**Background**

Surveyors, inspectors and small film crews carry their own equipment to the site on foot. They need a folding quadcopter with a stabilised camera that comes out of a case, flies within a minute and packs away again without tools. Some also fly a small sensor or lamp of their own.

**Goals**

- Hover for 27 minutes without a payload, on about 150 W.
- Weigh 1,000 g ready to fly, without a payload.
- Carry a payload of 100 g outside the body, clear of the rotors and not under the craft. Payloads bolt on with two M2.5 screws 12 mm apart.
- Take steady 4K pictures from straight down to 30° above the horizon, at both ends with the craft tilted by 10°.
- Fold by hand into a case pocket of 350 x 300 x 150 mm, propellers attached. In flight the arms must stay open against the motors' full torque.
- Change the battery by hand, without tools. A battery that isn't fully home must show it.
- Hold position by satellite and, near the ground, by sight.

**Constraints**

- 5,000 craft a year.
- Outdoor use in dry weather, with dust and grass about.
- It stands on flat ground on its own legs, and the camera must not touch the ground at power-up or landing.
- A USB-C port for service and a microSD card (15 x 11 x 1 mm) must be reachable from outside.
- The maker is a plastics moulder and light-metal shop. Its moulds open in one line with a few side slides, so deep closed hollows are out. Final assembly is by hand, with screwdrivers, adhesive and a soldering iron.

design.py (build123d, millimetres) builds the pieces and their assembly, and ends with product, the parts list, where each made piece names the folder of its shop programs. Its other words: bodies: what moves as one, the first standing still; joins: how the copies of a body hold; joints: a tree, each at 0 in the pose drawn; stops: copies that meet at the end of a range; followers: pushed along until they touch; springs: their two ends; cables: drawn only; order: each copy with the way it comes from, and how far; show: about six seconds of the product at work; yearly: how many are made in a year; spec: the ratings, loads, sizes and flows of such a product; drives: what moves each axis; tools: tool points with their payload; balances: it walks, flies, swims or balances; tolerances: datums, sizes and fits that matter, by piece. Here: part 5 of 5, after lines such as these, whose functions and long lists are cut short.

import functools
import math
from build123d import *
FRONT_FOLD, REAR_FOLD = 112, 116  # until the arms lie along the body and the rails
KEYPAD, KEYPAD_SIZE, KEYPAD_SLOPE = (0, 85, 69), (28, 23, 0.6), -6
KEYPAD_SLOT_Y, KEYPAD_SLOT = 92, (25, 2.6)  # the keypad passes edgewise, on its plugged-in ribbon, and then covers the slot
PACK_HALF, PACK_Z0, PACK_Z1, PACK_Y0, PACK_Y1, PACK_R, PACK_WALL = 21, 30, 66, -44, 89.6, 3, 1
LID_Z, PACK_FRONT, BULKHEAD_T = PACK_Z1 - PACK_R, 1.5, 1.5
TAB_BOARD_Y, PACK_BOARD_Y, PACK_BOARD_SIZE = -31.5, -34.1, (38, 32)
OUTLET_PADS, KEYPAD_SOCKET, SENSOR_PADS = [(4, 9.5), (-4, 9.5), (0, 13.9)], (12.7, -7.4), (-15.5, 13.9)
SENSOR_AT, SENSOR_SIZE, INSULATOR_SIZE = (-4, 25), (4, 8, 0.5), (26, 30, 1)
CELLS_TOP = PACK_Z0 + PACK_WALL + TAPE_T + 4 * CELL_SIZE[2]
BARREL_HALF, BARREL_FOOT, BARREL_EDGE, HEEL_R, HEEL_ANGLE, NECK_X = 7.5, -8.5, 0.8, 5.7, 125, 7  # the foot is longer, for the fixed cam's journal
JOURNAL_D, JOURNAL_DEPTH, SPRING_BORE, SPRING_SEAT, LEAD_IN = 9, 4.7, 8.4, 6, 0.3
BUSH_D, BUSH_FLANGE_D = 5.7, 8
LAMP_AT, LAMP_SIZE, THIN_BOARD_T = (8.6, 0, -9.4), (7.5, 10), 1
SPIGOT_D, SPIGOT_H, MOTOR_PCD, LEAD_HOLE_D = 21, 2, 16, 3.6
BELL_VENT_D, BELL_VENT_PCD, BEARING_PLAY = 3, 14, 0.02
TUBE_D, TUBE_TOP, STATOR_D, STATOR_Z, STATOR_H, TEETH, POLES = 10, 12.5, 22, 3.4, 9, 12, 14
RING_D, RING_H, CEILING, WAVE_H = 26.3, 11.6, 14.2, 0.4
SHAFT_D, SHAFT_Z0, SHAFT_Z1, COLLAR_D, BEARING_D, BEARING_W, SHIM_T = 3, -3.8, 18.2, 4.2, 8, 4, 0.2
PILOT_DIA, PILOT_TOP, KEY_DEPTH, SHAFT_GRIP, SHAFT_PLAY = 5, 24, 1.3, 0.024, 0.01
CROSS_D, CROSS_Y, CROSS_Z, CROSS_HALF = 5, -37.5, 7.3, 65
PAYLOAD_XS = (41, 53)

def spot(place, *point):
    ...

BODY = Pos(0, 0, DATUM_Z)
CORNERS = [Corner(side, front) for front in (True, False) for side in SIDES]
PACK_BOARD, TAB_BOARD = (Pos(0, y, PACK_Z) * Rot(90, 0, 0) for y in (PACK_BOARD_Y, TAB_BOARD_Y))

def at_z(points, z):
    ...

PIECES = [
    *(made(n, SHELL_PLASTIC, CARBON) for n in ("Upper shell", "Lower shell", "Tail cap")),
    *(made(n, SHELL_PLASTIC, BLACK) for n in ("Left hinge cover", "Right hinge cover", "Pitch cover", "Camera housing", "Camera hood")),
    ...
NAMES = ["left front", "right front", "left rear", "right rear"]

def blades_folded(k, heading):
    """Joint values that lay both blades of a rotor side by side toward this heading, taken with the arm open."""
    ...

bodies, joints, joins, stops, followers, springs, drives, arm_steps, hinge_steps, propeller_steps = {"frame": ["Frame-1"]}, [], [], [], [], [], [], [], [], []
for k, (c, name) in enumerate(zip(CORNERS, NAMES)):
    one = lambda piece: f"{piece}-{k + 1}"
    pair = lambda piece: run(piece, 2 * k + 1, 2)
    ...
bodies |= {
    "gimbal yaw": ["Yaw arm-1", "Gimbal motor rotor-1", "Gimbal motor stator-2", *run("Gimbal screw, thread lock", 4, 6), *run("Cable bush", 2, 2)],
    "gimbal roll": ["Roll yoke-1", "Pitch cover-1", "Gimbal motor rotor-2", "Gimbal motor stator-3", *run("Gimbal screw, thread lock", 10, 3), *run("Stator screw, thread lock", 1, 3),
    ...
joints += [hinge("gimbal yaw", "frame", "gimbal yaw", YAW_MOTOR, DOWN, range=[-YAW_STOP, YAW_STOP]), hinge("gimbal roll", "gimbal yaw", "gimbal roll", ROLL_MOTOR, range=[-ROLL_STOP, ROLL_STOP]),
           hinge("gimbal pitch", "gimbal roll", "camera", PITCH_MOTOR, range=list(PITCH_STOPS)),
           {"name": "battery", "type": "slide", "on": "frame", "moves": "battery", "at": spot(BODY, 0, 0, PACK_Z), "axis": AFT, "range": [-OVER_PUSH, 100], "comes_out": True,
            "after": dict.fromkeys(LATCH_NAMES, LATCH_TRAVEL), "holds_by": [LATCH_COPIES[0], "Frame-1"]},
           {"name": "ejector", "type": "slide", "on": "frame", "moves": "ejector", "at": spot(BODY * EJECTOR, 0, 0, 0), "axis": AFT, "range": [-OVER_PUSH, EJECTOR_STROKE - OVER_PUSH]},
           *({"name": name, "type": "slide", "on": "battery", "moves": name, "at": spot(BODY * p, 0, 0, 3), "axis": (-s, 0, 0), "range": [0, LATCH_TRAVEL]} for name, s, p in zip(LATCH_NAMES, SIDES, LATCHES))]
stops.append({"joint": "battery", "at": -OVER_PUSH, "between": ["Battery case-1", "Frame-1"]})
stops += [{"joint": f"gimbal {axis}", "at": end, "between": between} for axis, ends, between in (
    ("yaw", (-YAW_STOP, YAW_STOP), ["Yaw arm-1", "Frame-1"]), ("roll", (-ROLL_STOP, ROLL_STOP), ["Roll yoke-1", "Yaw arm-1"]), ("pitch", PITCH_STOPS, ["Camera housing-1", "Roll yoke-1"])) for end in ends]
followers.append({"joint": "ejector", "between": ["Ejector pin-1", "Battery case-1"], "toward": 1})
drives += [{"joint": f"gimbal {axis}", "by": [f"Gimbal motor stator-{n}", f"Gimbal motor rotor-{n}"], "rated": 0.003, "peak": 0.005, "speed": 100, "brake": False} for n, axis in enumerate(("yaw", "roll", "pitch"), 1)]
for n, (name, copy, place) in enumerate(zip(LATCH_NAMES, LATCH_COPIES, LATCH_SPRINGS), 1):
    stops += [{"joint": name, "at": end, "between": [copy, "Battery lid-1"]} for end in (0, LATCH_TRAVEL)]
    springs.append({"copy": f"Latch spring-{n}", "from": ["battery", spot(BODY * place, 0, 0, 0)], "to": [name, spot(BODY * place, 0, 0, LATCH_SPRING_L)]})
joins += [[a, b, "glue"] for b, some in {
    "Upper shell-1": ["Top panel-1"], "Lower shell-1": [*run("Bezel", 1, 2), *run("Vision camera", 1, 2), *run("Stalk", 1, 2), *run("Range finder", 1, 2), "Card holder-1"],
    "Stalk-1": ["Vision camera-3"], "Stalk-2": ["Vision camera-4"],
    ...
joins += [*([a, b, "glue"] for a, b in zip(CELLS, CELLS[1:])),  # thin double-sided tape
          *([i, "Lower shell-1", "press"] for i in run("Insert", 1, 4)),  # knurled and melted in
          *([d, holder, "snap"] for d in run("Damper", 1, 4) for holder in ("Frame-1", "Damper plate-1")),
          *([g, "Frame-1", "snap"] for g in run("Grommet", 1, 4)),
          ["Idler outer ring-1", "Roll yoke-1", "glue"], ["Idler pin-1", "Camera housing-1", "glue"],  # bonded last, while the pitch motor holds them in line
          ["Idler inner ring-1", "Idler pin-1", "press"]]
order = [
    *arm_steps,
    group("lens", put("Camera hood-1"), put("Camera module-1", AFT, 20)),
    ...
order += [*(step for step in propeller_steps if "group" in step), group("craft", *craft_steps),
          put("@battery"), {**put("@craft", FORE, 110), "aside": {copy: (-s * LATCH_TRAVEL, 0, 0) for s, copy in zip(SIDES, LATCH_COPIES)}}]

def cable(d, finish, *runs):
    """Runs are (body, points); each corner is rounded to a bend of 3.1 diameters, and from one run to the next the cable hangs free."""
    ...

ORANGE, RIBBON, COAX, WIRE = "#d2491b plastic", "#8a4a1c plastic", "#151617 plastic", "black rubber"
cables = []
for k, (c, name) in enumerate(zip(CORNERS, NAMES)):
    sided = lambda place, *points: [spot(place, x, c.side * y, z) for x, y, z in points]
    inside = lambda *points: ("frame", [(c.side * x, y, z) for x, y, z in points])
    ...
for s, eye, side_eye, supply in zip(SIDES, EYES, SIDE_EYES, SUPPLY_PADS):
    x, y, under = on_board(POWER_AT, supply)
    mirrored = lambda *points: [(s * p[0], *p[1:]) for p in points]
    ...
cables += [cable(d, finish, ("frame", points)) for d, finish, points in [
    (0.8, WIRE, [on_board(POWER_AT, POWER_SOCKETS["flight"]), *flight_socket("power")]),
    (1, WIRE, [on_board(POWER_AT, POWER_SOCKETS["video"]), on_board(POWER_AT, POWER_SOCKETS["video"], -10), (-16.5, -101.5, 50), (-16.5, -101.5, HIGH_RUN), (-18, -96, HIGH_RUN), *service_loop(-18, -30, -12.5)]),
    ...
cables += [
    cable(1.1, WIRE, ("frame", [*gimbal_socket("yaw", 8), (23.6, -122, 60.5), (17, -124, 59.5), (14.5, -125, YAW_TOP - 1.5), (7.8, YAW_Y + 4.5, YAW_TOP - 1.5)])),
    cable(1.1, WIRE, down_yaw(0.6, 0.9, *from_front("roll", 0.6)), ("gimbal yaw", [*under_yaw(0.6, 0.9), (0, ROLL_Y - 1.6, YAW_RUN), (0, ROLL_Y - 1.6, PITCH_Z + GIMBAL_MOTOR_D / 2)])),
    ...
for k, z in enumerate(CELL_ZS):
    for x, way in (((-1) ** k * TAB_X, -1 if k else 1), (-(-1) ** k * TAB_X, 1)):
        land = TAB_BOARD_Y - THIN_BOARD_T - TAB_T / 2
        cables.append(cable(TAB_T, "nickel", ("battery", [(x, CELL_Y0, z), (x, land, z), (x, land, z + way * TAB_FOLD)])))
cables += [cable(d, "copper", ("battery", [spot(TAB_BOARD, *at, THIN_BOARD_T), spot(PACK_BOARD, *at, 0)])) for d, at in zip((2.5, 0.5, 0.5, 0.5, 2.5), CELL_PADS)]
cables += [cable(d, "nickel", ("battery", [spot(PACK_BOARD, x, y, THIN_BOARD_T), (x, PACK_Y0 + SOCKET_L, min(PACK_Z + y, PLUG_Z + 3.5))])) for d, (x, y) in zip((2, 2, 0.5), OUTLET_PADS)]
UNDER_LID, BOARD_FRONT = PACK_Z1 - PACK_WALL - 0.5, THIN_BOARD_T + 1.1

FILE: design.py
cables.append(cable(0.3, RIBBON, ("battery", [(SENSOR_AT[0], SENSOR_AT[1] - SENSOR_SIZE[1] / 2, CELLS_TOP + 0.3), (SENSOR_AT[0], SENSOR_AT[1] - 10, CELLS_TOP + 0.3),
                                              *at_z([(SENSOR_PADS[0], -5), (SENSOR_PADS[0], PACK_BOARD_Y - BOARD_FRONT)], UNDER_LID), *(spot(PACK_BOARD, *SENSOR_PADS, z) for z in (BOARD_FRONT, THIN_BOARD_T))])))
slack = [(KEYPAD_SLOT_Y, 68.3), (KEYPAD_SLOT_Y, 63.8), (106, 63.5), (106, 58), (98, 50), (92, 50), (92, LID_Z - 0.5), (PACK_Y1 - 3, LID_Z - 0.5)]
tail = [(KEYPAD_SOCKET[0], KEYPAD[1] - 8), (KEYPAD_SOCKET[0], PACK_BOARD_Y - BOARD_FRONT)]
cables.append(cable(0.3, RIBBON, ("battery", [*((0, y, z) for y, z in slack), *at_z(tail, UNDER_LID), *(spot(PACK_BOARD, *KEYPAD_SOCKET, z) for z in (BOARD_FRONT, THIN_BOARD_T))])))

spin = lambda turns: {f"{name} rotor": 360 * turns for name in NAMES}
parked = lambda k, heading: {joint: value + 360 * 12 * joint.endswith("rotor") for joint, value in blades_folded(k, heading).items()}
product = {
    "name": "Folding quadcopter camera drone",
    "yearly": 5000,
    "pieces": {name: piece for entry in PIECES for name, piece in entry.items()},
    "bodies": bodies, "joins": joins, "joints": joints, "stops": stops, "followers": followers, "springs": springs, "drives": drives, "cables": cables, "order": order,
    "balances": True,
    "tolerances": {
        "Motor base": {"general": "ISO 2768-mK", "datums": [(12, 0, 0), (0, SPIGOT_D / 2, -1)],
                       "features": [{"at": (0, 0, z), "d": BEARING_D + BEARING_PLAY, "size": "H7", "position": 0.02, "ra": 0.8} for z in (0, TUBE_TOP - BEARING_W / 2)]
                       + [{"at": (BEARING_D / 2 - 0.25, 0, z), "place": 0.05} for z in (BEARING_W - SPIGOT_H, TUBE_TOP - BEARING_W)]},
        "Motor shaft": {"general": "ISO 2768-mK", "datums": [(COLLAR_D / 2 - 0.3, 0, TUBE_TOP + WAVE_H), ((SHAFT_D - SHAFT_PLAY) / 2, 0, 5)],
                        "features": [{"at": (SHAFT_D / 2 - 0.15, 0, -SPIGOT_H - SHIM_T - 0.65), "place": 0.05}]},
        "Root fitting": {"general": "ISO 2768-mK", "datums": [(-5.2, 0, BARREL_FOOT), (0, 0, BARREL_FOOT + 1)],
                         "features": [{"at": (0, 0, z), "d": d, "size": "H7", "position": 0.05} for z, d in ((BARREL_FOOT + 1, JOURNAL_D), (BARREL_HALF - 0.7, BUSH_D))]}},
    "tools": [{"on": "Cross bar-1", "at": spot(BODY, sum(PAYLOAD_XS) / 2, CROSS_Y, CROSS_Z), "payload_kg": 0.1}],
    "show": [{"light": True, "seconds": 0.2},
             {"move": {**spin(3), "gimbal yaw": 25, "gimbal pitch": 30}, "seconds": 1, "steady": True}, {"move": {**spin(6), "gimbal yaw": -25, "gimbal pitch": -75}, "seconds": 1, "steady": True},
             {"move": {**spin(9), "gimbal yaw": 0, "gimbal pitch": 0, "gimbal roll": 25}, "seconds": 1, "steady": True}, {"move": {**spin(12), "gimbal roll": 0}, "seconds": 1, "steady": True},
             {"move": {joint: value for k, c in enumerate(CORNERS) for joint, value in parked(k, c.heading + (180 if c.front else c.side * 115)).items()}, "seconds": 0.7},
             {"move": {f"{name} fold": REAR_FOLD for name in NAMES[2:]}, "seconds": 0.8},
             {"move": {f"{name} fold": FRONT_FOLD for name in NAMES[:2]}, "seconds": 0.8},
             {"move": {joint: value for k in (2, 3) for joint, value in parked(k, CORNERS[k].heading).items()}, "seconds": 0.4}],
    "spec": {"grams": 1000, "volts": 15.4, "watts": 150, "run_hours": 0.45, "rpm": 6300, "use": "outdoor"},
}
